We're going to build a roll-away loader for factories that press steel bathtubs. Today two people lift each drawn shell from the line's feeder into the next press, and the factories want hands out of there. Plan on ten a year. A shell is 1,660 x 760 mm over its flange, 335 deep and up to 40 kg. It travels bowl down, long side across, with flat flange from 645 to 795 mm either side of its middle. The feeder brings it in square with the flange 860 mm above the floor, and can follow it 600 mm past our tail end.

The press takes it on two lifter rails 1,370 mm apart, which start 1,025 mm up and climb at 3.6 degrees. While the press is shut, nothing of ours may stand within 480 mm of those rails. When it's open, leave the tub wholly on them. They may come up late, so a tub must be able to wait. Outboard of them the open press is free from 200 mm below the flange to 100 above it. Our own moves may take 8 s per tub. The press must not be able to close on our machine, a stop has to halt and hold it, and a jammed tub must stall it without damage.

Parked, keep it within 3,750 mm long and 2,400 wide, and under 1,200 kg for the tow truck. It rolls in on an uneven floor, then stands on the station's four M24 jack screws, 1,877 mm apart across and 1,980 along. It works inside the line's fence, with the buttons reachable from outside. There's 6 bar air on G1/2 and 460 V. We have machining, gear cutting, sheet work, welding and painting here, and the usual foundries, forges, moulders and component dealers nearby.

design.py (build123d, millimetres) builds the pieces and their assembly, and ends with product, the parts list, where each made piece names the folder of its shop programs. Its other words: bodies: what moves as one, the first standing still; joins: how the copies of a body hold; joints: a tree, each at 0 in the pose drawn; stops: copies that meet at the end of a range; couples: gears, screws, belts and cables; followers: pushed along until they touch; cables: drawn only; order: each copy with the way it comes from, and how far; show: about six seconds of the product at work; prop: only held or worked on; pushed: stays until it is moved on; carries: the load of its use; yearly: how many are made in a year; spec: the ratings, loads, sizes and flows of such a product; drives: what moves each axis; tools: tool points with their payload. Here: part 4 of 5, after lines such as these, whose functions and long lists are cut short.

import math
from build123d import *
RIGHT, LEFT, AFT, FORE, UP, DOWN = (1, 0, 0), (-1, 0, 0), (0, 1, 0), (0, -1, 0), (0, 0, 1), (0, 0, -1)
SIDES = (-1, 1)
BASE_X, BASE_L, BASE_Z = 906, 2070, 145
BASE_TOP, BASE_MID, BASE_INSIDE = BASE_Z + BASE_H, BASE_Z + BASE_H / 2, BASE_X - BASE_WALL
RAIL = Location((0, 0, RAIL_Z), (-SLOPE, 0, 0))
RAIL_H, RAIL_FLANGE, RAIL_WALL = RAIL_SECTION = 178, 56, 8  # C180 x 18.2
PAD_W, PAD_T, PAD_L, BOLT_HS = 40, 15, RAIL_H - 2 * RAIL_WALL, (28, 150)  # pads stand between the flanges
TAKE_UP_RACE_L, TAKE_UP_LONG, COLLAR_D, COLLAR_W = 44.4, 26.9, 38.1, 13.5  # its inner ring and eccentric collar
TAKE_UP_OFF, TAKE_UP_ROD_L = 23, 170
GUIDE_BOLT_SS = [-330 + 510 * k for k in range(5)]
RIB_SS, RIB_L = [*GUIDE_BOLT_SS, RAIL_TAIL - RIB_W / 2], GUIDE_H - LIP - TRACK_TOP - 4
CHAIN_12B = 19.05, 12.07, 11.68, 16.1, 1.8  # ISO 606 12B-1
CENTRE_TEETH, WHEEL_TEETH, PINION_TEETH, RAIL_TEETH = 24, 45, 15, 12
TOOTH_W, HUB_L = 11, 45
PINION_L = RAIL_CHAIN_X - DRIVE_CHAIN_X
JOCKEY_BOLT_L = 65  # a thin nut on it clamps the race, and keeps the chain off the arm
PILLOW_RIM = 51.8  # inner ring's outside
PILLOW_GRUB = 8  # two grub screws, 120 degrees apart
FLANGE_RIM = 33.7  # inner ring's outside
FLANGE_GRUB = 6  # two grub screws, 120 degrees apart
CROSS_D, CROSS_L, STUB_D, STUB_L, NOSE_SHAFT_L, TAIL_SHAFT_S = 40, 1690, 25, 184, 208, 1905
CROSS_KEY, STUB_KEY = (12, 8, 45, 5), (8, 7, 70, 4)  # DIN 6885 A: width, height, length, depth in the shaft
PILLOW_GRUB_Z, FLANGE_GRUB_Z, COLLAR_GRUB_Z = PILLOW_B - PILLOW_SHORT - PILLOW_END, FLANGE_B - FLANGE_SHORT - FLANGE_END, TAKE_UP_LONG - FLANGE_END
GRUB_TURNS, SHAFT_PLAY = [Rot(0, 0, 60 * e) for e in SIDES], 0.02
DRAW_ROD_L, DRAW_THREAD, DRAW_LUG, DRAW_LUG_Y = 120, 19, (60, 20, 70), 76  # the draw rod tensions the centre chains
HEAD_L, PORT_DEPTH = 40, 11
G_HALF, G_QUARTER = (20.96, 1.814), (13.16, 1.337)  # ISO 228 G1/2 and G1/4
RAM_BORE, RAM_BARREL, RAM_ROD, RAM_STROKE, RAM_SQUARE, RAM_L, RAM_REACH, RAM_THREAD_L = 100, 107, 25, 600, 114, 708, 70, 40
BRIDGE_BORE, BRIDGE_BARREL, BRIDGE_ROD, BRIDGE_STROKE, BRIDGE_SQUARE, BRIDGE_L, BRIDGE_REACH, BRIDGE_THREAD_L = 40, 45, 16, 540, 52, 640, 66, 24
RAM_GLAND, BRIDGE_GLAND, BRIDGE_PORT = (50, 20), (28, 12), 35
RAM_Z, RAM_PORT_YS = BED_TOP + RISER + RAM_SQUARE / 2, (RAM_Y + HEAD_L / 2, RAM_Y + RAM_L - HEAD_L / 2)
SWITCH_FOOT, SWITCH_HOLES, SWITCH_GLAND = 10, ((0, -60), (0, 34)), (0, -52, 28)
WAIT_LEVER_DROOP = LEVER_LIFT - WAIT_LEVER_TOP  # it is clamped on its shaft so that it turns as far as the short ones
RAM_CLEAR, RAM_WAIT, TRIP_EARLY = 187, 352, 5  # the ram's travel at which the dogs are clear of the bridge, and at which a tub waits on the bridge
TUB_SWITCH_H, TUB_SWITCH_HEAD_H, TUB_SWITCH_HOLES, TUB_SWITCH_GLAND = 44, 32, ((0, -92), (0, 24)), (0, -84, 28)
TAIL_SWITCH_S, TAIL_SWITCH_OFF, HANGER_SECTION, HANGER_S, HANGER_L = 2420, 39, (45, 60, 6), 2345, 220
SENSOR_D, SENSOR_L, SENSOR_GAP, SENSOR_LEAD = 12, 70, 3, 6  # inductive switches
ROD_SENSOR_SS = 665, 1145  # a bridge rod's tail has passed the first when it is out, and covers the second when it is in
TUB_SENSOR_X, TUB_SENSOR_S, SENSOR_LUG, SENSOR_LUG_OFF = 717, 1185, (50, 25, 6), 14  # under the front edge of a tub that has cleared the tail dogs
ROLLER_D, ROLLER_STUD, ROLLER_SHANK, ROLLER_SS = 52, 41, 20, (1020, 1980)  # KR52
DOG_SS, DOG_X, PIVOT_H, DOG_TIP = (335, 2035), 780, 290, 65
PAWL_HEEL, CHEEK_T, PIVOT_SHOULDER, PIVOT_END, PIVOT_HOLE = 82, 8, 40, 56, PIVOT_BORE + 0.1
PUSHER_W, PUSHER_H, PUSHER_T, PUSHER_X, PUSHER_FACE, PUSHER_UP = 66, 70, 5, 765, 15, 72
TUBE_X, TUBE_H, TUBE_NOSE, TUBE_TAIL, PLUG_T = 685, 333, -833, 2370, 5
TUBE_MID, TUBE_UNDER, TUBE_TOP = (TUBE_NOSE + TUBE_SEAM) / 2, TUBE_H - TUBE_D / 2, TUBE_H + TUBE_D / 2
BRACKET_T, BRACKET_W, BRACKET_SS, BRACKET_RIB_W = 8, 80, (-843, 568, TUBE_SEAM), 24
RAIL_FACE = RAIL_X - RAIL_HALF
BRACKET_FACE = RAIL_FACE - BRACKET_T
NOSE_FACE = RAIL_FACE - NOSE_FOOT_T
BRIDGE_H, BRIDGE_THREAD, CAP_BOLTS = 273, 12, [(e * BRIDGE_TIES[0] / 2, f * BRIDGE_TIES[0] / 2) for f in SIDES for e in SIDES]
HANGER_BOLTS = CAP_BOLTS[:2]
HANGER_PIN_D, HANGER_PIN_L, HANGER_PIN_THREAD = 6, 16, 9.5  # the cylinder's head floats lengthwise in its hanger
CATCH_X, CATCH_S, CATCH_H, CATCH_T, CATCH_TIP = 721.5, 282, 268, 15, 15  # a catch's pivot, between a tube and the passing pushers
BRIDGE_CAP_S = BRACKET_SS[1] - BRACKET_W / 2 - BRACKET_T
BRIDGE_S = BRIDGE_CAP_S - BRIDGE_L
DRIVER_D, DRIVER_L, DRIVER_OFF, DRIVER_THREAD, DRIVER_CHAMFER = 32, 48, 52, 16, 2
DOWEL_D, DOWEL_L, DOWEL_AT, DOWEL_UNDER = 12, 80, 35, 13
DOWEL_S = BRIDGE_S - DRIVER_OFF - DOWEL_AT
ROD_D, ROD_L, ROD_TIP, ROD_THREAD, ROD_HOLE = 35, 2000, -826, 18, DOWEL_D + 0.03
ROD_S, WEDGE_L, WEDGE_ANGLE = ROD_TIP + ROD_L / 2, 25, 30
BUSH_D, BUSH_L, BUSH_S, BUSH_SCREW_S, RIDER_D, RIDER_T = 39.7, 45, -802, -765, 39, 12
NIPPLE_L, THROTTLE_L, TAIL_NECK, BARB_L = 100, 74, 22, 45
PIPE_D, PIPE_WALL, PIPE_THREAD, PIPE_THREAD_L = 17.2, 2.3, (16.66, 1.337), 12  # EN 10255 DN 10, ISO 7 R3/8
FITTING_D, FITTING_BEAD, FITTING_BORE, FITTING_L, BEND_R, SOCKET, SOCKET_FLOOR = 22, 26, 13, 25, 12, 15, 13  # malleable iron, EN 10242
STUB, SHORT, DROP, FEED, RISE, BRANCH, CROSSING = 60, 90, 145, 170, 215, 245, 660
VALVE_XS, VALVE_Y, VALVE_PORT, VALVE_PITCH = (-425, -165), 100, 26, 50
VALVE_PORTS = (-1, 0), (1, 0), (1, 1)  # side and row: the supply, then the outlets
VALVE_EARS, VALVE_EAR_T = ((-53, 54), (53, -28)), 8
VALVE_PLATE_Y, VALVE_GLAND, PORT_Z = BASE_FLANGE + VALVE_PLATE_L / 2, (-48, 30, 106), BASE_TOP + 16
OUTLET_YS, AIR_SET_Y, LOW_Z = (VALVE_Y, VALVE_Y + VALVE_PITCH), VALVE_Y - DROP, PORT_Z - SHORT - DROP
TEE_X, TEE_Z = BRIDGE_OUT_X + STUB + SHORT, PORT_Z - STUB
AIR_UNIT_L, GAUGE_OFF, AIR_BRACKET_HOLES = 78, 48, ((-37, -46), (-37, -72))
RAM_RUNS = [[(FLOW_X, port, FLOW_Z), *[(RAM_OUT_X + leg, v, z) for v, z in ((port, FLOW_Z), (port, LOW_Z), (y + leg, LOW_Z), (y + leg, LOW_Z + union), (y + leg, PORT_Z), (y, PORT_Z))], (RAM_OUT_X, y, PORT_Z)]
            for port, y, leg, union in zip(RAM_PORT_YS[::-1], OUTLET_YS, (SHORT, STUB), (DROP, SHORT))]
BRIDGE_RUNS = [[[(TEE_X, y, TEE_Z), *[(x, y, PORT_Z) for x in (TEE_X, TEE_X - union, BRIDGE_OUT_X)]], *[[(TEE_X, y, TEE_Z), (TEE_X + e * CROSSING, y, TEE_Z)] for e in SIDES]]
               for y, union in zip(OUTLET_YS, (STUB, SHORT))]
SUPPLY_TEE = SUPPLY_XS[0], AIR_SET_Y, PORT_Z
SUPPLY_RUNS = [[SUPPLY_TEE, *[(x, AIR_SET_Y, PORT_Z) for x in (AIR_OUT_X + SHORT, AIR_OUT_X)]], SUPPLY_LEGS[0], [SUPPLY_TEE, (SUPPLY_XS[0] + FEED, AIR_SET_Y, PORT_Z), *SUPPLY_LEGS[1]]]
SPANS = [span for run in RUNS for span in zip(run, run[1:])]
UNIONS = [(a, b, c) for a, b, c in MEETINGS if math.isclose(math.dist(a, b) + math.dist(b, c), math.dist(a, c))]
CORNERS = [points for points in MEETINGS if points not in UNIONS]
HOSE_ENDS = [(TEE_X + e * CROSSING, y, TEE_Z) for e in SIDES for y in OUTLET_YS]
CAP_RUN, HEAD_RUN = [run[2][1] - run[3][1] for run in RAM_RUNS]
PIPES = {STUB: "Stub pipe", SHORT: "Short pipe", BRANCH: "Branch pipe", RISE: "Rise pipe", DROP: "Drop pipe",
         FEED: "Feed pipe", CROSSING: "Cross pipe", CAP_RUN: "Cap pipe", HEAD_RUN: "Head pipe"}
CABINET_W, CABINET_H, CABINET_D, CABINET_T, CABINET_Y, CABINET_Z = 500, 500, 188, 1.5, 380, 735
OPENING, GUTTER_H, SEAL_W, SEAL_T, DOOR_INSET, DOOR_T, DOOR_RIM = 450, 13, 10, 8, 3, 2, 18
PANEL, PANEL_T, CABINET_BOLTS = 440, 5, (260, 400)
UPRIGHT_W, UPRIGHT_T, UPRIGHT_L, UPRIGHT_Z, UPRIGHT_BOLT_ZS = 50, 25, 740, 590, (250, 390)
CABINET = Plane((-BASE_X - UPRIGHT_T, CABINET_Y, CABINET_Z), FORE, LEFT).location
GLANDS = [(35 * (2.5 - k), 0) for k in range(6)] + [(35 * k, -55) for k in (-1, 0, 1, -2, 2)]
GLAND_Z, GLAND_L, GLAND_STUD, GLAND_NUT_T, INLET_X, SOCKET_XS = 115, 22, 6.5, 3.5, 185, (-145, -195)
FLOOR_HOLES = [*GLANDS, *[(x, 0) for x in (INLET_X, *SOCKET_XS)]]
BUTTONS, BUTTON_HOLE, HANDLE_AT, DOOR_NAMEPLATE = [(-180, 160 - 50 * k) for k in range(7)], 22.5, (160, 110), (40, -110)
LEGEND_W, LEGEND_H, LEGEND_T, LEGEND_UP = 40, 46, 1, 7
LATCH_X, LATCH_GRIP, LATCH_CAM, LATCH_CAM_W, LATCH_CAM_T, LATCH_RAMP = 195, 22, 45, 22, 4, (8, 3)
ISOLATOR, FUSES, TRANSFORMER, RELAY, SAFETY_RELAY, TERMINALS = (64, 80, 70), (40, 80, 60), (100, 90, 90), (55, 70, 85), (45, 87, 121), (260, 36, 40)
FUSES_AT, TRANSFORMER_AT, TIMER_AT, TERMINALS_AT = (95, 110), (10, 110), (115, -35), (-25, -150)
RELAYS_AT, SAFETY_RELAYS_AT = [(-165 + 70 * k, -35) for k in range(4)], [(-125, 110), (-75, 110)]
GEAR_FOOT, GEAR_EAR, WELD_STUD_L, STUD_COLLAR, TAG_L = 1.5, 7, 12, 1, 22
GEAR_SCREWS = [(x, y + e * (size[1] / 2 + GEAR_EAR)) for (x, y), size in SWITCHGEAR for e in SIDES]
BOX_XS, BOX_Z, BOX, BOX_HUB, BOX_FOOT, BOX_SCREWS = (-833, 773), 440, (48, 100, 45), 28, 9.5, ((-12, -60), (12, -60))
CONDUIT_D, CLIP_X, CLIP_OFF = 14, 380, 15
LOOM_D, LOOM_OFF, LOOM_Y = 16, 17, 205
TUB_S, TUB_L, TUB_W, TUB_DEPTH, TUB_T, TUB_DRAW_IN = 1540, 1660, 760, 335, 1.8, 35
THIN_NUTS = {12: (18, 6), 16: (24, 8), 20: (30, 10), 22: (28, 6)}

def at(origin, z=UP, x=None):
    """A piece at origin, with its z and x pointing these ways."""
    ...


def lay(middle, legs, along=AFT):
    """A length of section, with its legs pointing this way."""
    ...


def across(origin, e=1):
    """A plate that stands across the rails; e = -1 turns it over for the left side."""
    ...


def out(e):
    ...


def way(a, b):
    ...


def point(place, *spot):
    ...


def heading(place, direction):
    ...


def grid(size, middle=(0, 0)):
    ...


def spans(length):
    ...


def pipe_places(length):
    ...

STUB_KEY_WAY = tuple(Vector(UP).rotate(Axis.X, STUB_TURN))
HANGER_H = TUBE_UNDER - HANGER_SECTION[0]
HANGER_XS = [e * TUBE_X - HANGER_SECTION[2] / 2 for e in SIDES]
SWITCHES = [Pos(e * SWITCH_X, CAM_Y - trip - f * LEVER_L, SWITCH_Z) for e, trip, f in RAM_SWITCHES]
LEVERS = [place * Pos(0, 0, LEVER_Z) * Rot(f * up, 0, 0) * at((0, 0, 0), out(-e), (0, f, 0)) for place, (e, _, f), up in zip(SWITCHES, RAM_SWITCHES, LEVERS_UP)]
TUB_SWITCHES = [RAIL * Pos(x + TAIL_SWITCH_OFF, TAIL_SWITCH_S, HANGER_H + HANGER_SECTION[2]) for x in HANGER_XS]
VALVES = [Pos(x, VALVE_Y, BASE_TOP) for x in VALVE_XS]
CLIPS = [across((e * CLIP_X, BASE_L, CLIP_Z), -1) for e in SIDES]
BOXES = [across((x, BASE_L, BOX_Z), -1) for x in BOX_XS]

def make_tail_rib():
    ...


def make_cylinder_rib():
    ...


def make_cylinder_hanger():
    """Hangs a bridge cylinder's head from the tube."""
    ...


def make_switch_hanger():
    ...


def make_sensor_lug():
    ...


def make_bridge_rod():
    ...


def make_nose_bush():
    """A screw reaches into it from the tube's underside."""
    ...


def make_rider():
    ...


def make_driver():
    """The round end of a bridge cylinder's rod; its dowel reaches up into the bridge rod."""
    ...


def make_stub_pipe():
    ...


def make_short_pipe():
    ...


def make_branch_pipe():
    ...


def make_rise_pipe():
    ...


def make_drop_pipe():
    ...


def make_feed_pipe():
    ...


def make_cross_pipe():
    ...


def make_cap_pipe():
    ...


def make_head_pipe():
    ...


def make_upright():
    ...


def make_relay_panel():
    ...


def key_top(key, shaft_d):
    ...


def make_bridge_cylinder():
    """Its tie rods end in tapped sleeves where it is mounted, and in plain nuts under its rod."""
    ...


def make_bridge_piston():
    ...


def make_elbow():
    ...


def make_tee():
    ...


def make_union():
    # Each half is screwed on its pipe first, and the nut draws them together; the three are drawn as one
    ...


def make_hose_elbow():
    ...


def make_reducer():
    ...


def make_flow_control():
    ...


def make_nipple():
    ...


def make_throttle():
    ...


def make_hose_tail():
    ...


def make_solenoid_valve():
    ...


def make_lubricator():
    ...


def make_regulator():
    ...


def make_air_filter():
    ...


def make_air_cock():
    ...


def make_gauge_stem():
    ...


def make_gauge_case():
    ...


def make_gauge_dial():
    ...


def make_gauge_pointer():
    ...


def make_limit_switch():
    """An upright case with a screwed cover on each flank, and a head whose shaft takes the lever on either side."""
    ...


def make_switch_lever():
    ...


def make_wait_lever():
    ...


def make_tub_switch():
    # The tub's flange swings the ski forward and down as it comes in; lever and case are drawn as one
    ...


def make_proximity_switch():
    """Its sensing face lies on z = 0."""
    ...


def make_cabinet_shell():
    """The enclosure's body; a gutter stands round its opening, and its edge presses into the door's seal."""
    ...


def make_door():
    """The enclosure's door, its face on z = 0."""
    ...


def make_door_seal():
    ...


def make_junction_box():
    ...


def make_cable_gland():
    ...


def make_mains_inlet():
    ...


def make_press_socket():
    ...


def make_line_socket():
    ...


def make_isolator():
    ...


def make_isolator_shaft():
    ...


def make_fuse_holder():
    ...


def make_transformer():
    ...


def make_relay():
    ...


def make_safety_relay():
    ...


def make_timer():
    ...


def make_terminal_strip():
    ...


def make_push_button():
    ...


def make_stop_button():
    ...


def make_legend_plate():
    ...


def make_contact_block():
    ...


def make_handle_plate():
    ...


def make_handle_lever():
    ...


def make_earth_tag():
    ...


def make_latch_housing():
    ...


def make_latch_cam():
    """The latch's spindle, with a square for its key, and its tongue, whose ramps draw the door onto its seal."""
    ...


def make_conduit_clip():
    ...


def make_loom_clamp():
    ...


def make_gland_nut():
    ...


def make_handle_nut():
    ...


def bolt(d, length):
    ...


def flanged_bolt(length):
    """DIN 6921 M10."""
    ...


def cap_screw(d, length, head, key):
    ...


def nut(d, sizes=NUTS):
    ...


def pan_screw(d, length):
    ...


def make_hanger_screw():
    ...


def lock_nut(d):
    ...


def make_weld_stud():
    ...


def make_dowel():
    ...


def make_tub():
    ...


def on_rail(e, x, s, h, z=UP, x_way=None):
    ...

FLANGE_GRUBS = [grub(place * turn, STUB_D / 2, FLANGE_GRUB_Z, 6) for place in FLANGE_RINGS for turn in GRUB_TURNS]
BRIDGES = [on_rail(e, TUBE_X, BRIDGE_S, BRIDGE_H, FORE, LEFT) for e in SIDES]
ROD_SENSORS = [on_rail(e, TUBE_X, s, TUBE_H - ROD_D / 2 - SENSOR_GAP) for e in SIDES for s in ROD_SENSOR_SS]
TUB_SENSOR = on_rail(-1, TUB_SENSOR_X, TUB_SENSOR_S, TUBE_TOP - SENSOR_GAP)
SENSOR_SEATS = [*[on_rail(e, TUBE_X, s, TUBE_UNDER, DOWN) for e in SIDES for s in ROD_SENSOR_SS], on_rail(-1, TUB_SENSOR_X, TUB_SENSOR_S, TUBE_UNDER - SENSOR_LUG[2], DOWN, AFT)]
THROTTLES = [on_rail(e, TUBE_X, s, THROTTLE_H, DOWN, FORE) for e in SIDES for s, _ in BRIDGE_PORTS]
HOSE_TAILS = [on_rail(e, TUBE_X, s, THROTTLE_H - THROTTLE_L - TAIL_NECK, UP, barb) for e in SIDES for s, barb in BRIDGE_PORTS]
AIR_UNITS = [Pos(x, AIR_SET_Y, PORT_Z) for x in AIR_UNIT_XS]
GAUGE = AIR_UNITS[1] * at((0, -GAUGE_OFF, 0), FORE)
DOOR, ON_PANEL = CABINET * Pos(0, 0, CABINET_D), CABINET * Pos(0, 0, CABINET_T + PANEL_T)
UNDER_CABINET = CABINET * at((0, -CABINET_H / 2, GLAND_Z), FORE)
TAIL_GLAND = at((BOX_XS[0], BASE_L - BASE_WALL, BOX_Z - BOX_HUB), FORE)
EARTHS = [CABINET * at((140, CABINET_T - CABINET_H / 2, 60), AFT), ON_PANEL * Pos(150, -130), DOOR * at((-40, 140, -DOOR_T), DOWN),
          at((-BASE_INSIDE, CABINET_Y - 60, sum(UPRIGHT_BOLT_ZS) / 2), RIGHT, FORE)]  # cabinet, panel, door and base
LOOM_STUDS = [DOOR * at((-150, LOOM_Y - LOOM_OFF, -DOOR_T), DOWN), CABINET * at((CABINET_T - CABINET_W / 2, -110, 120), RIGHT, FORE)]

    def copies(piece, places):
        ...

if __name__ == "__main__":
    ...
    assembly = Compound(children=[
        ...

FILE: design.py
        *copies(make_tail_rib(), [RAIL * across((e * BRACKET_FACE, BRACKET_SS[2] + (BRACKET_W - BRACKET_T) / 2, 0), e) for e in SIDES]),  # Tail rib
        *copies(make_cylinder_rib(), [RAIL * across((e * TUBE_X, BRIDGE_CAP_S + BRACKET_T / 2, BRIDGE_H), e) for e in SIDES]),  # Cylinder rib
        *copies(make_cylinder_hanger(), [RAIL * across((e * TUBE_X, BRIDGE_S - HANGER_PIN_L / 2, BRIDGE_H)) for e in SIDES]),  # Cylinder hanger
        *copies(make_switch_hanger(), [RAIL * lay((x, HANGER_S, HANGER_H), RIGHT) for x in HANGER_XS]),  # Switch hanger
        *copies(flanged_bolt(30), [on_rail(e, NOSE_FACE, BRACKET_SS[0], h, out(-e)) for e in SIDES for h in BOLT_HS]),  # Nose bolt
        *copies(flanged_bolt(20), [on_rail(e, BRACKET_FACE, s, h, out(-e)) for e in SIDES for s in BRACKET_SS[1:] for h in BOLT_HS]),  # Bracket bolt
        *copies(make_bridge_rod(), [on_rail(e, TUBE_X, ROD_S, TUBE_H) for e in SIDES]),  # Bridge rod
        *copies(make_rider(), [on_rail(e, TUBE_X, ROD_S + ROD_L / 2, TUBE_H, AFT) for e in SIDES]),  # Rider
        *copies(bolt(10, 25), [on_rail(e, TUBE_X, ROD_S + ROD_L / 2 + RIDER_T, TUBE_H, AFT) for e in SIDES]),  # Rider bolt
        *copies(make_nose_bush(), [on_rail(e, TUBE_X, BUSH_S, TUBE_H, AFT, DOWN) for e in SIDES]),  # Nose bush
        *copies(cap_screw(4, 5, 7, 3), [on_rail(e, TUBE_X, BUSH_SCREW_S, TUBE_UNDER, DOWN) for e in SIDES]),  # Bush screw
        *copies(make_bridge_cylinder(), BRIDGES),  # Bridge cylinder
        *copies(make_bridge_piston(), BRIDGES),  # Bridge piston
        *copies(cap_screw(5, 16, 8.5, 4), [place * at((x, y, -BRIDGE_L - BRACKET_T), DOWN) for place in BRIDGES for x, y in CAP_BOLTS]),  # Bridge screw
        *copies(make_hanger_screw(), [place * Pos(x, y, HANGER_PIN_L) for place in BRIDGES for x, y in HANGER_BOLTS]),  # Hanger screw
        *copies(make_hanger_screw(), [on_rail(e, CATCH_X - HANGER_PIN_L / 2, CATCH_S, CATCH_H, out(-e)) for e in SIDES]),  # Hanger screw
        *copies(make_driver(), [place * Pos(0, 0, DRIVER_OFF) for place in BRIDGES]),  # Driver
        *copies(make_dowel(), [on_rail(e, TUBE_X, DOWEL_S, BRIDGE_H - DOWEL_UNDER) for e in SIDES]),  # Dowel
        *copies(nut(12, THIN_NUTS), [place * at((0, 0, DRIVER_OFF), DOWN) for place in BRIDGES]),  # Driver nut

        *copies(make_solenoid_valve(), VALVES),  # Solenoid valve
        *copies(cap_screw(8, 16, 13, 6), [place * Pos(x, y, VALVE_EAR_T) for place in VALVES for x, y in VALVE_EARS]),  # Valve screw
        *copies(make_flow_control(), [at((0, y, RAM_Z + RAM_SQUARE / 2), UP, LEFT) for y in RAM_PORT_YS[::-1]]),  # Flow control
        *copies(make_nipple(), [place * Pos(0, 0, PORT_DEPTH - 1 - NIPPLE_L) for place in THROTTLES]),  # Nipple
        *copies(make_throttle(), THROTTLES),  # Throttle
        *copies(make_hose_tail(), HOSE_TAILS),  # Hose tail
        *copies(make_stub_pipe(), pipe_places(STUB)),  # Stub pipe
        *copies(make_short_pipe(), pipe_places(SHORT)),  # Short pipe
        *copies(make_branch_pipe(), pipe_places(BRANCH)),  # Branch pipe
        *copies(make_rise_pipe(), pipe_places(RISE)),  # Rise pipe
        *copies(make_drop_pipe(), pipe_places(DROP)),  # Drop pipe
        *copies(make_feed_pipe(), pipe_places(FEED)),  # Feed pipe
        *copies(make_cross_pipe(), pipe_places(CROSSING)),  # Cross pipe
        *copies(make_cap_pipe(), pipe_places(CAP_RUN)),  # Cap pipe
        *copies(make_head_pipe(), pipe_places(HEAD_RUN)),  # Head pipe
        *copies(make_elbow(), [at(b, way(b, a), way(b, c)) for a, b, c in CORNERS]),  # Elbow
        *copies(make_tee(), [*[at((TEE_X, y, TEE_Z)) for y in OUTLET_YS], at(SUPPLY_TEE, AFT)]),  # Tee
        *copies(make_union(), [at(b, way(b, a)) for a, b, _ in UNIONS]),  # Union
        at(SUPPLY_RUNS[0][-1], RIGHT) * make_reducer(),  # Reducer-1
        *copies(make_hose_elbow(), [at(end, UP, out(math.copysign(1, TEE_X - end[0]))) for end in HOSE_ENDS]),  # Hose elbow
        AIR_UNITS[0] * make_lubricator(),  # Lubricator-1
        AIR_UNITS[1] * make_regulator(),  # Regulator-1
        GAUGE * make_gauge_stem(),  # Gauge stem-1
        GAUGE * make_gauge_case(),  # Gauge case-1
        GAUGE * make_gauge_dial(),  # Gauge dial-1
        GAUGE * make_gauge_pointer(),  # Gauge pointer-1
        *copies(bolt(8, 12), [AIR_UNITS[1] * at((x, -AIR_SET_Y - 3, z), FORE) for x, z in AIR_BRACKET_HOLES]),  # Regulator bolt
        AIR_UNITS[2] * make_air_filter(),  # Air filter-1
        AIR_UNITS[3] * make_air_cock(),  # Air cock-1

        *copies(make_limit_switch(), SWITCHES),  # Limit switch
        *copies(make_switch_lever(), [LEVERS[0], *LEVERS[2:]]),  # Switch lever
        LEVERS[1] * Rot(0, 0, -WAIT_LEVER_DROOP) * make_wait_lever(),  # Wait lever-1
        *copies(make_tub_switch(), TUB_SWITCHES),  # Tub switch
        *copies(cap_screw(6, 16, 10, 5), [place * Pos(x, y, SWITCH_FOOT) for place in SWITCHES for x, y in SWITCH_HOLES]),  # Switch screw
        *copies(cap_screw(6, 16, 10, 5), [place * Pos(x, y, SWITCH_FOOT) for place in TUB_SWITCHES for x, y in TUB_SWITCH_HOLES]),  # Switch screw
        on_rail(-1, TUB_SENSOR_X - SENSOR_LUG_OFF, TUB_SENSOR_S, TUBE_UNDER - SENSOR_LUG[2] / 2) * make_sensor_lug(),  # Sensor lug-1
        *copies(make_proximity_switch(), [*ROD_SENSORS, TUB_SENSOR]),  # Proximity switch
        *copies(nut(SENSOR_D, THIN_NUTS), SENSOR_SEATS),  # Sensor nut
        *copies(make_junction_box(), BOXES),  # Junction box
        *copies(cap_screw(6, 16, 10, 5), [place * Pos(x, y, BOX_FOOT) for place in BOXES for x, y in BOX_SCREWS]),  # Box screw
        *copies(make_conduit_clip(), CLIPS),  # Conduit clip
        *copies(pan_screw(4, 6), [place * Pos(0, 0, GEAR_FOOT) for place in CLIPS]),  # Clip screw
        *copies(make_upright(), [lay((-BASE_X - UPRIGHT_T / 2, CABINET_Y + e * CABINET_BOLTS[0] / 2, UPRIGHT_Z), RIGHT, UP) for e in SIDES]),  # Upright
        *copies(bolt(10, 45), [at((-BASE_X - UPRIGHT_T, CABINET_Y + e * CABINET_BOLTS[0] / 2, z), LEFT) for e in SIDES for z in UPRIGHT_BOLT_ZS]),  # Upright bolt
        *copies(lock_nut(10), [at((-BASE_INSIDE, CABINET_Y + e * CABINET_BOLTS[0] / 2, z), RIGHT) for e in SIDES for z in UPRIGHT_BOLT_ZS]),  # Upright nut
        CABINET * make_cabinet_shell(),  # Cabinet shell-1
        DOOR * make_door(),  # Door-1
        DOOR * Pos(0, 0, -DOOR_T - SEAL_T / 2) * make_door_seal(),  # Door seal-1
        DOOR * Pos(LATCH_X, 0) * make_latch_housing(),  # Latch housing-1
        DOOR * Pos(LATCH_X, 0) * make_latch_cam(),  # Latch cam-1
        ON_PANEL * Pos(0, 0, -PANEL_T / 2) * make_relay_panel(),  # Relay panel-1
        *copies(bolt(8, 16), [ON_PANEL * Pos(x, y) for x, y in grid(CABINET_BOLTS)]),  # Cabinet bolt
        ON_PANEL * Pos(*HANDLE_AT) * make_isolator(),  # Isolator-1
        ON_PANEL * Pos(*HANDLE_AT) * make_isolator_shaft(),  # Isolator shaft-1
        *copies(make_weld_stud(), EARTHS + LOOM_STUDS),  # Weld stud
        *copies(make_loom_clamp(), [place * Pos(0, 0, STUD_COLLAR) for place in LOOM_STUDS]),  # Loom clamp
        *copies(make_earth_tag(), [place * Pos(0, 0, STUD_COLLAR) for place in EARTHS]),  # Earth tag
        *copies(lock_nut(6), [place * Pos(0, 0, STUD_COLLAR + GEAR_FOOT) for place in EARTHS + LOOM_STUDS]),  # Stud nut
        ON_PANEL * Pos(*FUSES_AT) * make_fuse_holder(),  # Fuse holder-1
        ON_PANEL * Pos(*TRANSFORMER_AT) * make_transformer(),  # Transformer-1
        *copies(make_relay(), [ON_PANEL * Pos(x, y) for x, y in RELAYS_AT]),  # Relay
        *copies(make_safety_relay(), [ON_PANEL * Pos(x, y) for x, y in SAFETY_RELAYS_AT]),  # Safety relay
        ON_PANEL * Pos(*TIMER_AT) * make_timer(),  # Timer-1
        ON_PANEL * Pos(*TERMINALS_AT) * make_terminal_strip(),  # Terminal strip-1
        *copies(pan_screw(4, 6), [ON_PANEL * Pos(x, y, GEAR_FOOT) for x, y in GEAR_SCREWS]),  # Panel screw
        *copies(make_legend_plate(), [DOOR * Pos(x, y, LEGEND_T / 2) for x, y in BUTTONS]),  # Legend plate
        DOOR * Pos(*BUTTONS[0], LEGEND_T) * make_stop_button(),  # Stop button-1
        *copies(make_push_button(), [DOOR * Pos(x, y, LEGEND_T) for x, y in BUTTONS[1:]]),  # Push button
        *copies(make_contact_block(), [DOOR * at((x, y, -DOOR_T), DOWN) for x, y in BUTTONS]),  # Contact block
        DOOR * Pos(*HANDLE_AT) * make_handle_plate(),  # Handle plate-1
        DOOR * Pos(*HANDLE_AT) * make_handle_lever(),  # Handle lever-1
        DOOR * at((*HANDLE_AT, -DOOR_T), DOWN) * make_handle_nut(),  # Handle nut-1
        *copies(make_cable_gland(), [*[UNDER_CABINET * Pos(x, y) for x, y in GLANDS], TAIL_GLAND]),  # Cable gland
        UNDER_CABINET * Pos(INLET_X, 0) * make_mains_inlet(),  # Mains inlet-1
        UNDER_CABINET * Pos(SOCKET_XS[0], 0) * make_press_socket(),  # Press socket-1
        UNDER_CABINET * Pos(SOCKET_XS[1], 0) * make_line_socket(),  # Line socket-1
        *copies(make_gland_nut(), [UNDER_CABINET * Pos(x, y, -CABINET_T - GLAND_NUT_T / 2) for x, y in FLOOR_HOLES]),  # Gland nut

        RAIL * Pos(0, TUB_S, TUBE_TOP) * make_tub(),  # Tub-1
    ])


# ---------------------------------------------------------------- product

PAINT, STEEL, BRONZE = "#e4e3dc paint", "mild steel S235", "phosphor bronze"
HANDS = {-1: "left", 1: "right"}
UPHILL, DOWNHILL, RAIL_UP, RAIL_DOWN = [heading(RAIL, direction) for direction in (FORE, AFT, UP, DOWN)]
CHAIN_PER_TURN = CENTRE_TEETH * CHAIN_12B[0]


def named(piece, count, first=1):
    return [f"{piece}-{k}" for k in range(first, first + count)]


def of(e, piece, count=1):
    """The copies of a piece on side e, where each side has count of them."""
    return named(piece, count, 1 + count * (e > 0))


def one(e, piece, count=1, which=0):
    return of(e, piece, count)[which]


def housed(kind, k):
    return [f"{kind} {part}-{k}" for part in ("housing", "outer ring", "inner ring")]


def on_stud(k):
    """Weld stud k, the earth tag or loom clamp on it, and its nut."""
    return [f"Weld stud-{k}", f"Earth tag-{k}" if k <= len(EARTHS) else f"Loom clamp-{k - len(EARTHS)}", f"Stud nut-{k}"]


def made(names, material=STEEL, finish=PAINT):
    return {name: {"folder": name.lower().replace(" ", "_"), "material": material, "finish": finish} for name in names.split(", ")}


def standard(names, size):
    return {name: {"bought": size} for name in names.split(", ")}


def unit(name, material, finish, grams, *threads):
    return {"bought": name, "material": material, "finish": finish, "grams": grams, "threads": list(threads)}


def tapped(size, start, end, male=False):
    return {"male": male, "d": size[0], "pitch": size[1], "from": list(start), "to": list(end)}


def threaded(size, start, end):
    return tapped(size, start, end, True)


def grub_thread(outside, inside, z):
    return tapped((6, 1), (outside / 2, 0, z), (inside, 0, z))


def insert_threads(size, rim, bore, z):
    return [tapped(size, point(turn, rim / 2, 0, z), point(turn, bore / 2, 0, z)) for turn in GRUB_TURNS]


def port_threads(size, port_face, length):
    return [tapped(size, (0, port_face, z), (0, port_face - PORT_DEPTH, z)) for z in (-HEAD_L / 2, HEAD_L / 2 - length)]


def sockets(*directions, middle=(0, 0, 0)):
    return [tapped(PIPE_THREAD, *[point(at(middle, direction), 0, 0, z) for z in (FITTING_L, SOCKET_FLOOR)]) for direction in directions]


def scaled(direction, length):
    return [length * v for v in direction]


def put(copies, direction=None, travel=300, *further):
    """A step of assembly; further moves, each (direction, travel), lie further out."""
    step = {"put": [copies] if isinstance(copies, str) else copies}
    if further:
        return {**step, "path": [scaled(*move) for move in ((direction, travel), *further)]}
    return {**step, "from": list(direction), "travel": travel} if direction else step


def group(name, *steps):
    return {"group": name, "steps": list(steps)}


def joined(how, copies, *others):
    return [[copy, other, how] for copy in ([copies] if isinstance(copies, str) else copies) for other in others]


def pipe_name(span):
    length = next(length for length in PIPES if math.isclose(math.dist(*span), length))
    return f"{PIPES[length]}-{spans(length).index(span if span in SPANS else span[::-1]) + 1}"


FITTINGS = {
    **{corner[1]: f"Elbow-{k}" for k, corner in enumerate(CORNERS, 1)},
    **{end: f"Hose elbow-{k}" for k, end in enumerate(HOSE_ENDS, 1)},
    **{runs[0][0]: f"Tee-{k}" for k, runs in enumerate([*BRIDGE_RUNS, SUPPLY_RUNS], 1)},
    **{union[1]: f"Union-{k}" for k, union in enumerate(UNIONS, 1)},
}


def screwed_on(run, *further):
    """The pipes and fittings of a run, screwed on one after the other from its first point."""
    return [put(copy, way(*span), PIPE_THREAD_L if further else 300, *further) for span in zip(run, run[1:]) for copy in (pipe_name(span), FITTINGS.get(span[1])) if copy]


def pipe_steps():
    """Each part of the pipework is screwed together up to a union; the valves and the air set are piped on the bench."""
    crossings = [[put(FITTINGS[runs[0][0]]), *screwed_on(runs[0][:3])[:-1], *screwed_on(runs[1]), *screwed_on(runs[2])] for runs in BRIDGE_RUNS]
    drops = [screwed_on(run[:-5:-1]) for run in RAM_RUNS]
    feed, to_ram, to_bridge = SUPPLY_RUNS
    return [
        *[step for k, steps in enumerate(crossings) for step in (group(f"bridge pipes {k}", *steps), put(f"@bridge pipes {k}", AFT, 120, (UP, 600)))],
        *[step for run in RAM_RUNS for step in screwed_on(run[:5], (LEFT, 60), (AFT, 30), (UP, 600))[:-1]],
        group("bridge valve", put("Solenoid valve-2"), *screwed_on(to_bridge[:0:-1])[:-1], *[step for runs in BRIDGE_RUNS for step in screwed_on(runs[0][:-3:-1])]),
        group("valves", put("Solenoid valve-1"), *drops[1], *drops[0], *screwed_on(to_ram[::-1]), *screwed_on(feed[:2]), *screwed_on(to_bridge[:2]),
              put("@bridge valve", RIGHT)),
        {**put("@valves", UP, 600), "aside": {step["put"][0]: scaled(RIGHT, PIPE_THREAD_L) for steps in crossings for step in steps}},
        put(named("Valve screw", 4), UP, 600), put(named("Pipe cleat", 2), UP, 600), put(named("Cleat screw", 2), UP, 600),
        group("air set", put("Lubricator-1"), put("Reducer-1", RIGHT), *screwed_on(feed[:0:-1])[:-1], *[put(copy, LEFT) for copy in ("Regulator-1", "Air filter-1", "Air cock-1")],
              put(["Gauge stem-1", "Gauge case-1", "Gauge dial-1", "Gauge pointer-1"], FORE)),
        put("@air set", LEFT, PIPE_THREAD_L, (FORE, 300)), put(named("Regulator bolt", 2), FORE),
    ]


def side_member(e):
    return "Side member-1" if e > 0 else "Cabinet member-1"


def bar_for_switches(e):
    return "Short switch bar-1" if e > 0 else "Switch bar-1"


def nose_bracket(e):
    return f"{HANDS[e].capitalize()} nose bracket-1"


def side_joins(e):
    """MIG welds and press fits of one side."""
    webs, pads = of(e, "Rail channel", 2), of(e, "Pad", 8)
    welds = [
        (["Nose member-1", "Tail member-1", "Middle member-1", one(e, "Middle plate"), one(e, "Bearing stool"), one(e, "Shelf"),
          *of(e, "Corner plate", 2), *of(e, "Foot", 2), *of(e, "Foot gusset", 2)], side_member(e)),
        ([one(e, "Nose post"), one(e, "Gusset"), bar_for_switches(e), one(e, "Pipe stay"), one(e, "Corner plate", 2)], "Nose member-1"),
        ([one(e, "Tail seat"), one(e, "Corner plate", 2, 1), one(e, "Jockey arm")], "Tail member-1"),
        (one(e, "Middle plate"), "Middle member-1"),
        *zip(of(e, "Foot gusset", 2), of(e, "Foot", 2)),
        ([one(e, "Gusset"), one(e, "Seat", 2)], one(e, "Nose post")),
        ([one(e, "Shelf"), one(e, "Seat", 2, 1)], one(e, "Middle post")),
        ([one(e, "Cylinder riser"), one(e, "Switch stay")], "Bed-1"),
        (bar_for_switches(e), one(e, "Switch stay")),
        (one(e, "Idler cheek"), "Idler foot-1", "Idler axle-1"),
        (one(e, "Horn"), one(e, "Horn angle")),
        ([*of(e, "Sole", 3), *of(e, "Tie", 3), one(e, "Nose plate"), one(e, "Tail plate")], *webs),
        (of(e, "Tie", 3), one(e, "Carry strip")),
        (one(e, "Catch lug"), one(e, "Inner track")),
        *zip(of(e, "Skid", 3), [*of(e, "Sole", 3)[:2], "Middle member-1"]),
        *[([one(e, ("Inner track", "Track")[k]), one(e, "Take up lug", 2, k), *of(e, "Take up way", 4)[2 * k:2 * k + 2], *(pads[3:] if k else pads[:3])], webs[k]) for k in (0, 1)],
        ([one(e, "Guide lip"), *of(e, "Guide rib", len(RIB_SS))], one(e, "Guide plate")),
        ([*of(e, "Roller block", 2), one(e, "Anchor block"), *of(e, "Dog cheek", 4)], one(e, "Transfer bar")),
        *zip(of(e, "Pusher", 2), of(e, "Pawl", 2)),
        (one(e, "Trip cam"), "Crosshead-1"),
        ([nose_bracket(e), *of(e, "Tube bracket", 2), one(e, "Cylinder hanger"), one(e, "Tail tube")], one(e, "Nose tube")),
        ([one(e, "Tube plug"), one(e, "Tube bracket", 2, 1), one(e, "Switch hanger")], one(e, "Tail tube")),
        *zip([one(e, "Cylinder rib"), one(e, "Tail rib")], of(e, "Tube bracket", 2)),
    ]
    presses = [*zip(of(e, "Pivot bush", 2), of(e, "Pawl", 2)), (one(e, "Dowel"), one(e, "Driver"))]
    return [join for how, rows in (("weld", welds), ("press", presses)) for row in rows for join in joined(how, *row)]


def base_steps(e):
    inward = out(-e)
    return [
        put([one(e, "Bearing stool"), one(e, "Middle plate")], inward, 100, (UP, 600)), put(one(e, "Shelf"), inward, 100, (UP, 600)), put(one(e, "Jockey arm"), FORE, 100, (UP, 600)),
        put([one(e, "Nose post"), one(e, "Middle post"), one(e, "Tail seat"), one(e, "Switch stay"), one(e, "Skid", 3, 2)], UP, 600),
        put(of(e, "Seat", 2), UP), put(one(e, "Gusset"), FORE), put([bar_for_switches(e), one(e, "Pipe stay")], AFT, 60, (UP, 600)),
        put(of(e, "Corner plate", 2), DOWN), put(of(e, "Foot", 2), out(e)), put(of(e, "Foot gusset", 2), out(e)),
    ]


def jockey_steps(e):
    hand = HANDS[e]
    return [
        group(f"{hand} jockey", put(one(e, "Jockey bolt")), put([one(e, "Jockey wheel"), one(e, "Jockey race")], out(e)),
              put(one(e, "Race nut"), out(e)), put(one(e, "Jockey washer", 2), out(e))),
        put(f"@{hand} jockey", out(-e), 100, (UP, 600)), *[put(copy, out(e), 26, (UP, 600)) for copy in (one(e, "Jockey washer", 2, 1), one(e, "Jockey nut"))],
    ]


def rail_steps(e):
    """A rail box is welded and painted, gets its shafts, and is screwed to its seats."""
    hand, ways, pads, key_way = HANDS[e], (out(-e), out(e)), of(e, "Pad", 8), heading(RAIL, STUB_KEY_WAY)
    steps = [put(of(e, "Sole", 3)), put(of(e, "Skid", 3)[:2], RAIL_UP), put(of(e, "Rail channel", 2), RAIL_UP),
             put([*of(e, "Tie", 3), one(e, "Nose plate"), one(e, "Tail plate")], RAIL_UP), put(one(e, "Carry strip"), RAIL_UP)]
    for k, side in enumerate(ways):
        steps += [put([*of(e, "Take up way", 4)[2 * k:2 * k + 2], *(pads[3:] if k else pads[:3])], side), put(one(e, "Take up lug", 2, k), side)]
    steps += [
        put([one(e, "Inner track"), one(e, "Track")], RAIL_UP), put(one(e, "Catch lug"), RAIL_UP), put(of(e, "Rail sprocket", 2), RAIL_UP), put(one(e, "Pinion"), RAIL_UP), put(f"@{hand} tail shaft", out(e)),
    ]
    for k, side in enumerate(ways):
        steps += [
            put(housed("Flange", 2 + e + k), side),
            put(of(e, "Flange washer", 4)[2 * k:2 * k + 2], side), put(of(e, "Flange bolt", 4)[2 * k:2 * k + 2], side),
            put(f"@{hand} take-up {k}", UPHILL, 110, (side, 200)), put(one(e, "Take up nut", 4, 2 * k + 1), DOWNHILL, 95, (side, 200)),
        ]
    steps += [
        put(one(e, "Nose shaft"), out(e)), put([one(e, "Pinion set screw"), *of(e, "Sprocket set screw", 2)], key_way),
        put(one(e, "Catch"), RAIL_UP), put(f"Hanger screw-{5 + (e > 0)}", out(-e)),
        *[put(screw, UPHILL, 12, (side, 200)) for screw, side in zip(of(e, "Collar set screw", 2), ways)],
        *[put(f"Insert set screw-{k + 1}", heading(place, UP), 12, (ways[k // 2 % 2], 200)) for k, place in enumerate(FLANGE_GRUBS) if e * place.position.X > 0],
    ]
    return [
        *[group(f"{hand} take-up {k}", put([one(e, "Take up bearing", 2, k), one(e, "Take up race", 2, k)]), put(one(e, "Pocket nut", 2, k), side),
                *[put(copy, DOWNHILL) for copy in (one(e, "Take up screw", 2, k), one(e, "Jam nut", 2, k), one(e, "Take up nut", 4, 2 * k))]) for k, side in enumerate(ways)],
        group(f"{hand} tail shaft", put(one(e, "Tail shaft")), put(one(e, "Stub key"), key_way)),
        group(f"{hand} rail", *steps), put(f"@{hand} rail", RAIL_UP, 700), put(of(e, "Rail screw", 6), RAIL_UP, 700),
    ]

def bar_steps(e):
    """A transfer bar gets its rollers and dogs, and runs into its tracks from the tail."""
    hand = HANDS[e]
    dogs = [group(f"{hand} dog {k}", put(one(e, "Pawl", 2, k)), put(one(e, "Pusher", 2, k), UPHILL), put(one(e, "Pivot bush", 2, k), out(e))) for k in (0, 1)]
    return [
        *dogs,
        group(f"{hand} bar", put(one(e, "Transfer bar")), put([*of(e, "Roller block", 2), one(e, "Anchor block")], RAIL_DOWN), put(of(e, "Dog cheek", 4), RAIL_UP),
              put(of(e, "Cam follower", 4)[:2], out(-e)), put(of(e, "Cam follower", 4)[2:], out(e)),
              put(of(e, "Slipper", 4), RAIL_DOWN), put(of(e, "Slipper washer", 8), RAIL_DOWN), put(of(e, "Slipper screw", 8), RAIL_DOWN),
              *[put("@" + dog["group"], RAIL_UP) for dog in dogs], put(of(e, "Thrust washer", 4), RAIL_UP), put(of(e, "Pivot screw", 2), out(-e)), put(of(e, "Pivot nut", 2), out(e))),
        put(f"@{hand} bar", DOWNHILL, 2000), put(of(e, "Rail attachment", 2), RAIL_DOWN, 800), put(of(e, "Anchor screw", 4), RAIL_DOWN, 800),
        *[{"put": of(e, chain), "in_place": "wound"} for chain in ("Centre chain", "Drive chain", "Rail chain")],
    ]


def tube_steps(e):
    """A carrying tube gets its bridge rod and cylinder on the bench; then the guide plate and the horn."""
    hand = HANDS[e]
    lug, sensors = (["Sensor lug-1"], (1, 2, 5)) if e < 0 else ([], (3, 4))
    return [
        group(f"{hand} bridge rod", put(one(e, "Bridge rod")), put(one(e, "Rider"), DOWNHILL), put(one(e, "Rider bolt"), DOWNHILL)),
        group(f"{hand} bridge drive", put([one(e, "Bridge cylinder"), one(e, "Bridge piston")]),
              put(one(e, "Driver nut"), UPHILL), put(one(e, "Driver"), UPHILL), put(one(e, "Dowel"), RAIL_UP),
              *[put(of(e, piece, 2), RAIL_DOWN) for piece in ("Nipple", "Throttle", "Hose tail")]),
        group(f"{hand} tube", put(one(e, "Nose tube")), put(one(e, "Tail tube"), DOWNHILL), put(one(e, "Tube plug"), DOWNHILL),
              put([nose_bracket(e), *of(e, "Tube bracket", 2), one(e, "Cylinder hanger"), one(e, "Switch hanger"), *lug], RAIL_DOWN),
              put([one(e, "Cylinder rib"), one(e, "Tail rib")], out(-e)),
              put(f"@{hand} bridge rod", UPHILL, 2200), put(one(e, "Nose bush"), UPHILL), put(one(e, "Bush screw"), RAIL_DOWN),
              put(f"@{hand} bridge drive", RAIL_DOWN, 600), put(of(e, "Bridge screw", 4), DOWNHILL, 120, (out(-e), 200)), put(of(e, "Hanger screw", 2), UPHILL, 25, (out(-e), 200)),
              *[put([f"{piece}-{k}" for k in sensors], RAIL_DOWN, 600) for piece in ("Proximity switch", "Sensor nut")]),
        put(f"@{hand} tube", out(-e), 60, (UP, 900)), put([*of(e, "Nose bolt", 2), *of(e, "Bracket bolt", 4)], out(-e), 80, (UP, 900)),
        group(f"{hand} guide", put(one(e, "Guide plate")), put(one(e, "Guide lip"), out(-e)), put(of(e, "Guide rib", len(RIB_SS)), out(-e))),
        put(f"@{hand} guide", out(e)), put([*of(e, "Guide bolt", 2 * len(GUIDE_BOLT_SS)), one(e, "Guide nose bolt")], out(e)),
        group(f"{hand} horn", put(one(e, "Horn angle")), put(one(e, "Horn"), RIGHT)), put(f"@{hand} horn", AFT, 600), put(of(e, "Horn screw", 2), AFT, 600),
        put(of(e, "Horn nut", 2), FORE, 80, (DOWN, 400)),
    ]


def hinge(name, on, place, axis=UP, **more):
    return {"name": name, "type": "hinge", "on": on, "moves": name, "at": point(place, 0, 0, 0), "axis": heading(place, axis), **more}


def slide(name, place, axis, stroke, **more):
    return {"name": name, "type": "slide", "on": "frame", "moves": name, "at": point(place, 0, 0, 0), "axis": list(axis), "range": [0, stroke], **more}


def lead(d, finish, *stations, on_door=0):
    """A cable or hose through (point, direction) stations, the first on_door of them on the cabinet's door."""
    through = [["door" if k < on_door else "frame", list(spot), list(Vector(direction).normalized())] for k, (spot, direction) in enumerate(stations)]
    return {"d": d, "finish": finish, "through": through}


def station(place, spot, direction):
    return point(place, *spot), heading(place, direction)


def conduit(k, *stations, d=10, finish="light grey plastic"):
    """From the terminal strip out through gland k, and in between the base and the left rail."""
    x, y = GLANDS[k]
    start = [station(ON_PANEL, (x, TERMINALS_AT[1], TERMINALS[2]), (0, -1, 2)), station(UNDER_CABINET, (x, y, -14), UP), station(UNDER_CABINET, (x, y, GLAND_L + 2), UP),
             station(UNDER_CABINET, (x, y - 42, GLAND_L + 44), FORE), ((-BASE_X, CABINET_Y - x, BASE_TOP + 20), (1, 0, 0.5))]
    return lead(d, finish, *start, *stations)


def door_lead(k, d, finish, start, *stations):
    """Lead k of the door's loom: over the buttons, and down in a slack bow between a clamp on the door and one on the wall."""
    u, v, _ = Vector(LOOM_D / 2 - 2.2, 0).rotate(Axis.Z, 45 * k)
    high = STUD_COLLAR + LOOM_D / 2 + 1
    ties = [station(LOOM_STUDS[0], (0, -LOOM_OFF - u, high + v), LEFT), station(CABINET, (-208 - u, 170, 140 - v), (0, -1, -1)),
            station(CABINET, (-165 - u, 20, 118 - v), FORE), station(LOOM_STUDS[1], (0, v - LOOM_OFF, high - u), RIGHT)]
    return lead(d, finish, *start, *ties, *stations, on_door=len(start) + 1)


def at_tag(k, direction=FORE):
    return station(EARTHS[k], (0, -TAG_L, STUD_COLLAR + 2), direction)


def at_strip(end, x):
    return station(ON_PANEL, terminal(TERMINALS_AT, TERMINALS, end, x), DOWN)


def wire(start, end):
    """A sleeve of wires in the cabinet, in an arch from one terminal to the next."""
    a, b = Vector(start), Vector(end)
    crown = (a + b) / 2
    return lead(4, "red plastic", station(ON_PANEL, a, UP), station(ON_PANEL, (crown.X, crown.Y, max(a.Z, b.Z) + 36), (b.X - a.X, b.Y - a.Y, 0)), station(ON_PANEL, b, DOWN))


def terminal(spot, size, end, x=0):
    return spot[0] + x, spot[1] + end * (size[1] / 2 - 6), 0.7 * size[2] + 2.5


def hoses(e):
    # Push-on hoses, which grip their tails; each is drawn from tip to tip
    (head, cap), ends = HOSE_TAILS[1 + e:3 + e], HOSE_ENDS[1 + e:3 + e]
    barbs = [station(place, (BARB_L, 0, 0), RIGHT) for place in (head, cap)]
    feet = [((x, y, z + BARB_L), DOWN) for x, y, z in ends]
    return [lead(17, "black rubber", barbs[0], ((e * 665, 20, 655), AFT), ((*ends[0][:2], 570), DOWN), feet[0]),
            lead(17, "black rubber", barbs[1], ((e * 670, 230, 585), (0, -1, -0.2)), feet[1])]


def tail_lead(e):
    box, switch = BOXES[e > 0], TUB_SWITCHES[e > 0]
    return lead(CONDUIT_D, "light grey plastic", station(box, (e * (BOX[0] / 2 + 8), BOX_HUB, 16), out(e)), ((e * 655, BASE_L + 35, 570), UP),
                station(switch, (0, -HANGER_L, TUB_SWITCH_GLAND[2]), AFT), station(switch, TUB_SWITCH_GLAND, AFT))


def at_sensor(place, direction=UP):
    return station(place, (0, 0, -SENSOR_L), direction)


def rod_in_lead(e):
    """Aft on the rail's lower flange, to the junction box."""
    on_flange = [station(RAIL, (e * (RAIL_FACE + 20), s, RAIL_WALL + SENSOR_LEAD), AFT) for s in (ROD_SENSOR_SS[1] + 130, TAIL_SHAFT_S - 250)]
    return lead(SENSOR_LEAD, "light grey plastic", at_sensor(ROD_SENSORS[2 + e], DOWN), station(RAIL, (e * TUBE_X, ROD_SENSOR_SS[1], BOLT_HS[1]), DOWN), *on_flange,
                station(RAIL, (e * 660, TAIL_SHAFT_S, 25), AFT), ((e * 652, BASE_L - 20, 475), (0, 1, -0.3)), station(BOXES[e > 0], (e * (BOX[0] / 2 + 8), 0, 16), out(-e)))


def rod_out_run(e):
    """Up behind the middle tube bracket."""
    return station(RAIL, (e * TUBE_X, ROD_SENSOR_SS[0], 0), UP), at_sensor(ROD_SENSORS[1 + e])


def thrust(bar, bore, rod_d=0):
    return round(bar / 10 * math.pi / 4 * (bore ** 2 - rod_d ** 2))


FLANGE_UNIT, PILLOW_UNIT = "oval flanged bearing UCFL205 with sealed grub-screw insert", "pillow block bearing UCP208 with sealed grub-screw insert"
TAKE_UP_UNIT, IDLER_UNIT = "take-up bearing unit HCT205, shaft 25", "idler sprocket 12B-1, 24 teeth, with sealed ball bearing, bore 25"
CASTOR_UNIT, SWITCH_UNIT = "swivel castor, 100 x 38 forged steel wheel, 600 kg", "heavy-duty limit switch with sprung roller lever, trips at 7 degrees, 2 NO + 2 NC, 115 V 6 A"
RAM_UNIT, JOCKEY_UNIT = "tie-rod air cylinder 100 x 600, cushioned, side lugs, 4712 N at 6 bar", "idler sprocket 12B-1, 15 teeth, with sealed ball bearing, bore 16"
BRIDGE_UNIT = "tie-rod air cylinder 40 x 540, double-acting, single rod, cushioned, 754 N at 6 bar"
CABINET_UNIT = "steel wall enclosure 500 x 500 x 188, IP65, with hinged and gasketed door and quarter-turn latch, pierced to order"
AIR_INLET = tapped(G_HALF, (-AIR_UNIT_L / 2, 0, 0), (PORT_DEPTH - AIR_UNIT_L / 2, 0, 0))
AIR_OUTLET = threaded(G_HALF, (AIR_UNIT_L / 2, 0, 0), (AIR_UNIT_L / 2 + PORT_DEPTH - 1, 0, 0))
ISOLATOR_UNIT = "base-mounting isolator switch with detent, terminal shrouds and door shaft, 2 poles, 460 V 16 A"
HANDLE_UNIT = "door-coupling handle with detent for a 6 mm isolator shaft, IP65, which locks the door while it is on"
EARTH_WIRE = "green and yellow plastic"
FLANGE_THREADS, PILLOW_THREADS = insert_threads((FLANGE_GRUB, 1), FLANGE_RIM, STUB_D, FLANGE_GRUB_Z), insert_threads((PILLOW_GRUB, 1.25), PILLOW_RIM, CROSS_D, PILLOW_GRUB_Z)
GAUGE_UNIT = "back-entry pressure gauge 63, 0 to 10 bar, G1/4"
BUTTON_THREAD, GLAND_THREAD = threaded((22, 1), (0, 0, 0), (0, 0, -16)), threaded((20, 1.5), (0, 0, 0), (0, 0, -GLAND_STUD))
DOG_NAMES = [f"{hand} {end} dog" for hand in HANDS.values() for end in ("nose", "tail")]
RAM_LEVERS = "Switch lever-1", "Wait lever-1", "Switch lever-2", "Switch lever-3"
STEP_UP = WHEEL_TEETH / PINION_TEETH
BAR_STROKE, RAM_RATED, RAM_PEAK = RAM_STROKE * STEP_UP, thrust(5.5, RAM_BORE, RAM_ROD), thrust(6, RAM_BORE)
TUB_EDGE = TUB_S + TUB_W / 2 - TUB_DRAW_IN * (1 - ((2 * PUSHER_X + PUSHER_W) / TUB_L) ** 2)
NOSE_GAP, TAIL_GAP = [s - PUSHER_FACE - TUB_EDGE for s in DOG_SS]  # from each pusher to the tub's flange; a ducked dog needs 70 to rise
TUB_WAIT, TUB_TRAVEL = [ram * STEP_UP - NOSE_GAP for ram in (RAM_WAIT, RAM_STROKE)]  # the tub waits on the bridge rods, and goes on along the press's lifter rails
BRIDGES_OUT = {f"{hand} bridge": BRIDGE_STROKE for hand in HANDS.values()}


def ducked(degrees):
    return {f"{hand} nose dog": degrees for hand in HANDS.values()}


def catches(degrees):
    return {f"{hand} catch": degrees for hand in HANDS.values()}


product = {
    "name": "Air-driven bathtub loader for a press line",
    "yearly": 10,
    "pieces": {
        **made("Nose member, Tail member, Cabinet member, Side member, Middle member, Bed, Bearing stool, Cylinder riser, Nose post, Shelf, Middle post, Seat, Tail seat"),
        **made("Gusset, Corner plate, Foot, Foot gusset, Valve plate, Switch bar, Short switch bar, Switch stay, Horn angle, Horn, Crosshead, Idler foot, Idler cheek"),
        **made("Middle plate, Draw lug, Jockey arm, Pipe stay, Pipe cleat, Skid"),
        **made("Rail channel, Track, Inner track, Sole, Nose plate, Tail plate, Pad, Take up way, Take up lug, Tie, Carry strip, Guide plate, Guide lip, Guide rib"),
        **made("Transfer bar, Roller block, Anchor block, Dog cheek, Pawl"),
        **made("Pusher, Trip cam", "wear steel 450 HB"),
        **made("Nose tube, Tail tube, Tube plug, Left nose bracket, Right nose bracket, Tube bracket, Tail rib, Cylinder rib, Cylinder hanger, Switch hanger, Driver"),
        **made("Sensor lug, Upright, Relay panel, Catch, Catch lug"),
        **made(", ".join(PIPES.values())),
        **made("Idler axle", "structural steel S355"),
        **made("Cross shaft, Tail shaft, Nose shaft, Bridge rod", "steel C45", "steel"),
        **made("Shoe", "cast iron"),
        **made("Slipper, Rider, Nose bush", BRONZE, "bronze"),
        **made("Nameplate", "aluminium 5052-H32", "aluminium"),
        **standard("Guide nose bolt", "ISO4017 M6x10"),
        **standard("Castor bolt, Regulator bolt", "ISO4017 M8x12"),
        **standard("Cabinet bolt", "ISO4017 M8x16"),
        **standard("Axle bolt", "ISO4017 M10x16"),
        **standard("Idler bolt, Rider bolt", "ISO4017 M10x25"),
        **standard("Upright bolt", "ISO4017 M10x45"),
        **standard("Flange bolt", "ISO4017 M14x25"),
        **standard("Pillow bolt", "ISO4017 M14x50"),
        **standard("Jockey bolt", f"ISO4017 M16x{JOCKEY_BOLT_L}"),
        **standard("Bush screw", "ISO4762 M4x5"),
        **standard("Anchor screw", "ISO4762 M5x10"),
        **standard("Bridge screw", "ISO4762 M5x16"),
        **standard("Crosshead screw", "ISO4762 M6x10"),
        **standard("Slipper screw, Switch screw, Box screw", "ISO4762 M6x16"),
        **standard("Cleat screw", "ISO4762 M6x35"),
        **standard("Valve screw", "ISO4762 M8x16"),
        **standard("Horn screw", "ISO4762 M10x25"),
        **standard("Rail screw", "ISO4762 M12x25"),
        **standard("Cylinder screw", "ISO4762 M12x30"),
        **standard("Shoe screw", "ISO4762 M8x65"),
        **standard("Nameplate screw", "ISO7045 M3x5"),
        **standard("Panel screw, Clip screw", "ISO7045 M4x6"),
        **standard("Insert set screw, Collar set screw", "ISO4026 M6x6"),
        **standard("Pillow set screw", "ISO4026 M8x8"),
        **standard("Cross set screw, Pinion set screw, Sprocket set screw", "ISO4026 M6x10"),
        **standard("Stud nut", "ISO7040 M6"),
        **standard("Pivot nut, Horn nut, Upright nut", "ISO7040 M10"),
        **standard("Pillow nut", "ISO7040 M14"),
        **standard("Jockey nut", "ISO7040 M16"),
        **standard("Draw nut", "ISO4032 M12"),
        **standard("Take up nut, Pocket nut", "ISO4032 M16"),
        **standard("Driver nut", "ISO4035 M12x1.25"),
        **standard("Sensor nut", "ISO4035 M12x1"),
        **standard("Jam nut, Race nut", "ISO4035 M16"),
        **standard("Ram nut", "ISO4035 M20x1.5"),
        **standard("Slipper washer", "ISO7089 M6"),
        **standard("Idler washer", "ISO7089 M10"),
        **standard("Flange washer, Pillow washer", "ISO7089 M14"),
        **standard("Jockey washer", "ISO7089 M16"),
        **standard("Draw rod", f"ROD M12x{DRAW_ROD_L}"),
        **standard("Take up screw", f"ROD M16x{TAKE_UP_ROD_L}"),
        "Dowel": unit("hardened dowel pin 12 m6 x 80, steel, ISO 8734", "hardened steel, 60 HRC", "steel", 71),
        **{name: unit("hex flange bolt M10 x 20, class 8.8, DIN 6921", "steel", PAINT, 27.6, threaded((10, 1.5), (0, 0, -3), (0, 0, -20))) for name in ("Guide bolt", "Bracket bolt")},
        "Nose bolt": unit("hex flange bolt M10 x 30, class 8.8, DIN 6921", "steel", PAINT, 33, threaded((10, 1.5), (0, 0, -3), (0, 0, -30))),
        "Weld stud": unit("weld stud M6 x 12, ISO 13918 PT, steel 4.8, copper plated", STEEL, "copper", 2.3, threaded((6, 1), (0, 0, 2), (0, 0, WELD_STUD_L))),
        "Axle washer": unit("large washer ISO 7093 M10", "steel", "zinc steel", 12),
        "Thrust washer": unit("supporting ring DIN 988, 12 x 18 x 1.5", "steel", "steel", 1.7),
        "Pivot screw": unit("shoulder screw ISO 7379 12 x 40, M10", "steel", "blackened steel", 58, threaded((10, 1.5), (0, 0, -PIVOT_SHOULDER), (0, 0, -PIVOT_END))),
        "Hanger screw": unit("shoulder screw ISO 7379 6 x 16, M5", "steel", "blackened steel", 7, threaded((5, 0.8), (0, 0, -HANGER_PIN_L), (0, 0, -HANGER_PIN_L - HANGER_PIN_THREAD))),
        "Pivot bush": unit("sintered bronze bush 12 x 16 x 20", "sintered bronze", "bronze", 12),
        "Cross key": unit("parallel key DIN6885 A 12 x 8 x 45", "steel C45", "steel", 32),
        "Stub key": unit("parallel key DIN6885 A 8 x 7 x 70", "steel C45", "steel", 30),
        "Castor top": unit(CASTOR_UNIT, "steel", PAINT, 500),
        "Castor fork": unit(CASTOR_UNIT, "steel", PAINT, 650),
        "Castor wheel": unit(CASTOR_UNIT, "steel", PAINT, 1450),
        "Pillow housing": unit(PILLOW_UNIT, "cast iron", PAINT, 1380),
        "Pillow outer ring": unit(PILLOW_UNIT, "bearing steel 100Cr6", "blackened steel", 341),
        "Pillow inner ring": unit(PILLOW_UNIT, "bearing steel 100Cr6", "blackened steel", 279, *PILLOW_THREADS),
        "Flange housing": unit(FLANGE_UNIT, "cast iron", PAINT, 430),
        "Flange outer ring": unit(FLANGE_UNIT, "bearing steel 100Cr6", "blackened steel", 105),
        "Flange inner ring": unit(FLANGE_UNIT, "bearing steel 100Cr6", "blackened steel", 86, *FLANGE_THREADS),
        "Take up bearing": unit(TAKE_UP_UNIT, "cast iron", PAINT, 750),
        "Take up race": unit(TAKE_UP_UNIT, "bearing steel 100Cr6", "blackened steel", 160, grub_thread(COLLAR_D, STUB_D / 2, COLLAR_GRUB_Z)),
        "Idler wheel": unit(IDLER_UNIT, "steel C45", "grey steel", 1360),
        "Idler race": unit(IDLER_UNIT, "bearing steel 100Cr6", "steel", 50),
        "Jockey wheel": unit(JOCKEY_UNIT, "steel C45", "grey steel", 510),
        "Jockey race": unit(JOCKEY_UNIT, "bearing steel 100Cr6", "steel", 35),
        "Cam follower": unit("cam follower bearing KR52, sealed, stud M20 x 1.5", "bearing steel 100Cr6", "steel", 460, threaded((20, 1.5), (0, 0, -ROLLER_SHANK), (0, 0, -ROLLER_STUD))),
        "Centre sprocket": unit("sprocket 12B-1, 24 teeth, bore 40, keyway 12", "steel C45", "grey steel", 2600, grub_thread(90, key_top(CROSS_KEY, CROSS_D), HUB_L / 2)),
        "Chain wheel": unit("sprocket 12B-1, 45 teeth, bore 40, keyway 12", "steel C45", "grey steel", 6100, grub_thread(90, key_top(CROSS_KEY, CROSS_D), HUB_L / 2)),
        "Pinion": unit("sprocket 12B-1, 15 hardened teeth, bore 25, keyway 8", "steel C45", "grey steel", 910, grub_thread(60, key_top(STUB_KEY, STUB_D), PINION_L / 2)),
        "Rail sprocket": unit("sprocket C2060, 12 teeth, bore 25, keyway 8", "steel C45", "grey steel", 2200, grub_thread(60, key_top(STUB_KEY, STUB_D), HUB_L / 2)),
        "Centre chain": unit("roller chain 12B-1, 194 pitches", "steel", "blackened steel", 4400),
        "Drive chain": unit("roller chain 12B-1, 62 pitches", "steel", "blackened steel", 1400),
        "Rail chain": unit("double-pitch roller chain C2060, 146 pitches", "steel", "bright steel", 6200),
        "Centre attachment": unit("K-1 attachment plate with pins, for 12B-1", "steel", "steel", 20),
        "Rail attachment": unit("K-2 attachment plate with pins, for C2060", "steel", "steel", 45),
        "Main cylinder": unit(RAM_UNIT, "steel", PAINT, 15500, *port_threads(G_HALF, RAM_SQUARE / 2, RAM_L)),
        "Main piston": unit(RAM_UNIT, "steel", "chrome", 4300, threaded((20, 1.5), (0, 0, RAM_REACH - RAM_THREAD_L), (0, 0, RAM_REACH))),
        "Bridge cylinder": unit(BRIDGE_UNIT, "steel", PAINT, 3400, *port_threads(G_QUARTER, BRIDGE_PORT, BRIDGE_L),
                                *[tapped((5, 0.8), (x, y, z), (x, y, z + e * BRIDGE_THREAD)) for e, z, spots in ((-1, 0, HANGER_BOLTS), (1, -BRIDGE_L, CAP_BOLTS)) for x, y in spots]),
        "Bridge piston": unit(BRIDGE_UNIT, "steel", "chrome", 1150, threaded((12, 1.25), (0, 0, BRIDGE_REACH - BRIDGE_THREAD_L), (0, 0, BRIDGE_REACH))),
        "Solenoid valve": unit("pneumatic solenoid valve 5/3, sprung to a closed centre, 3/8 inch, 115 V AC, on its sub-base", "aluminium", "light grey paint", 3000,
                               *[thread for e, k in VALVE_PORTS for thread in sockets(out(e), middle=(e * VALVE_PORT, k * VALVE_PITCH, PORT_Z - BASE_TOP))]),
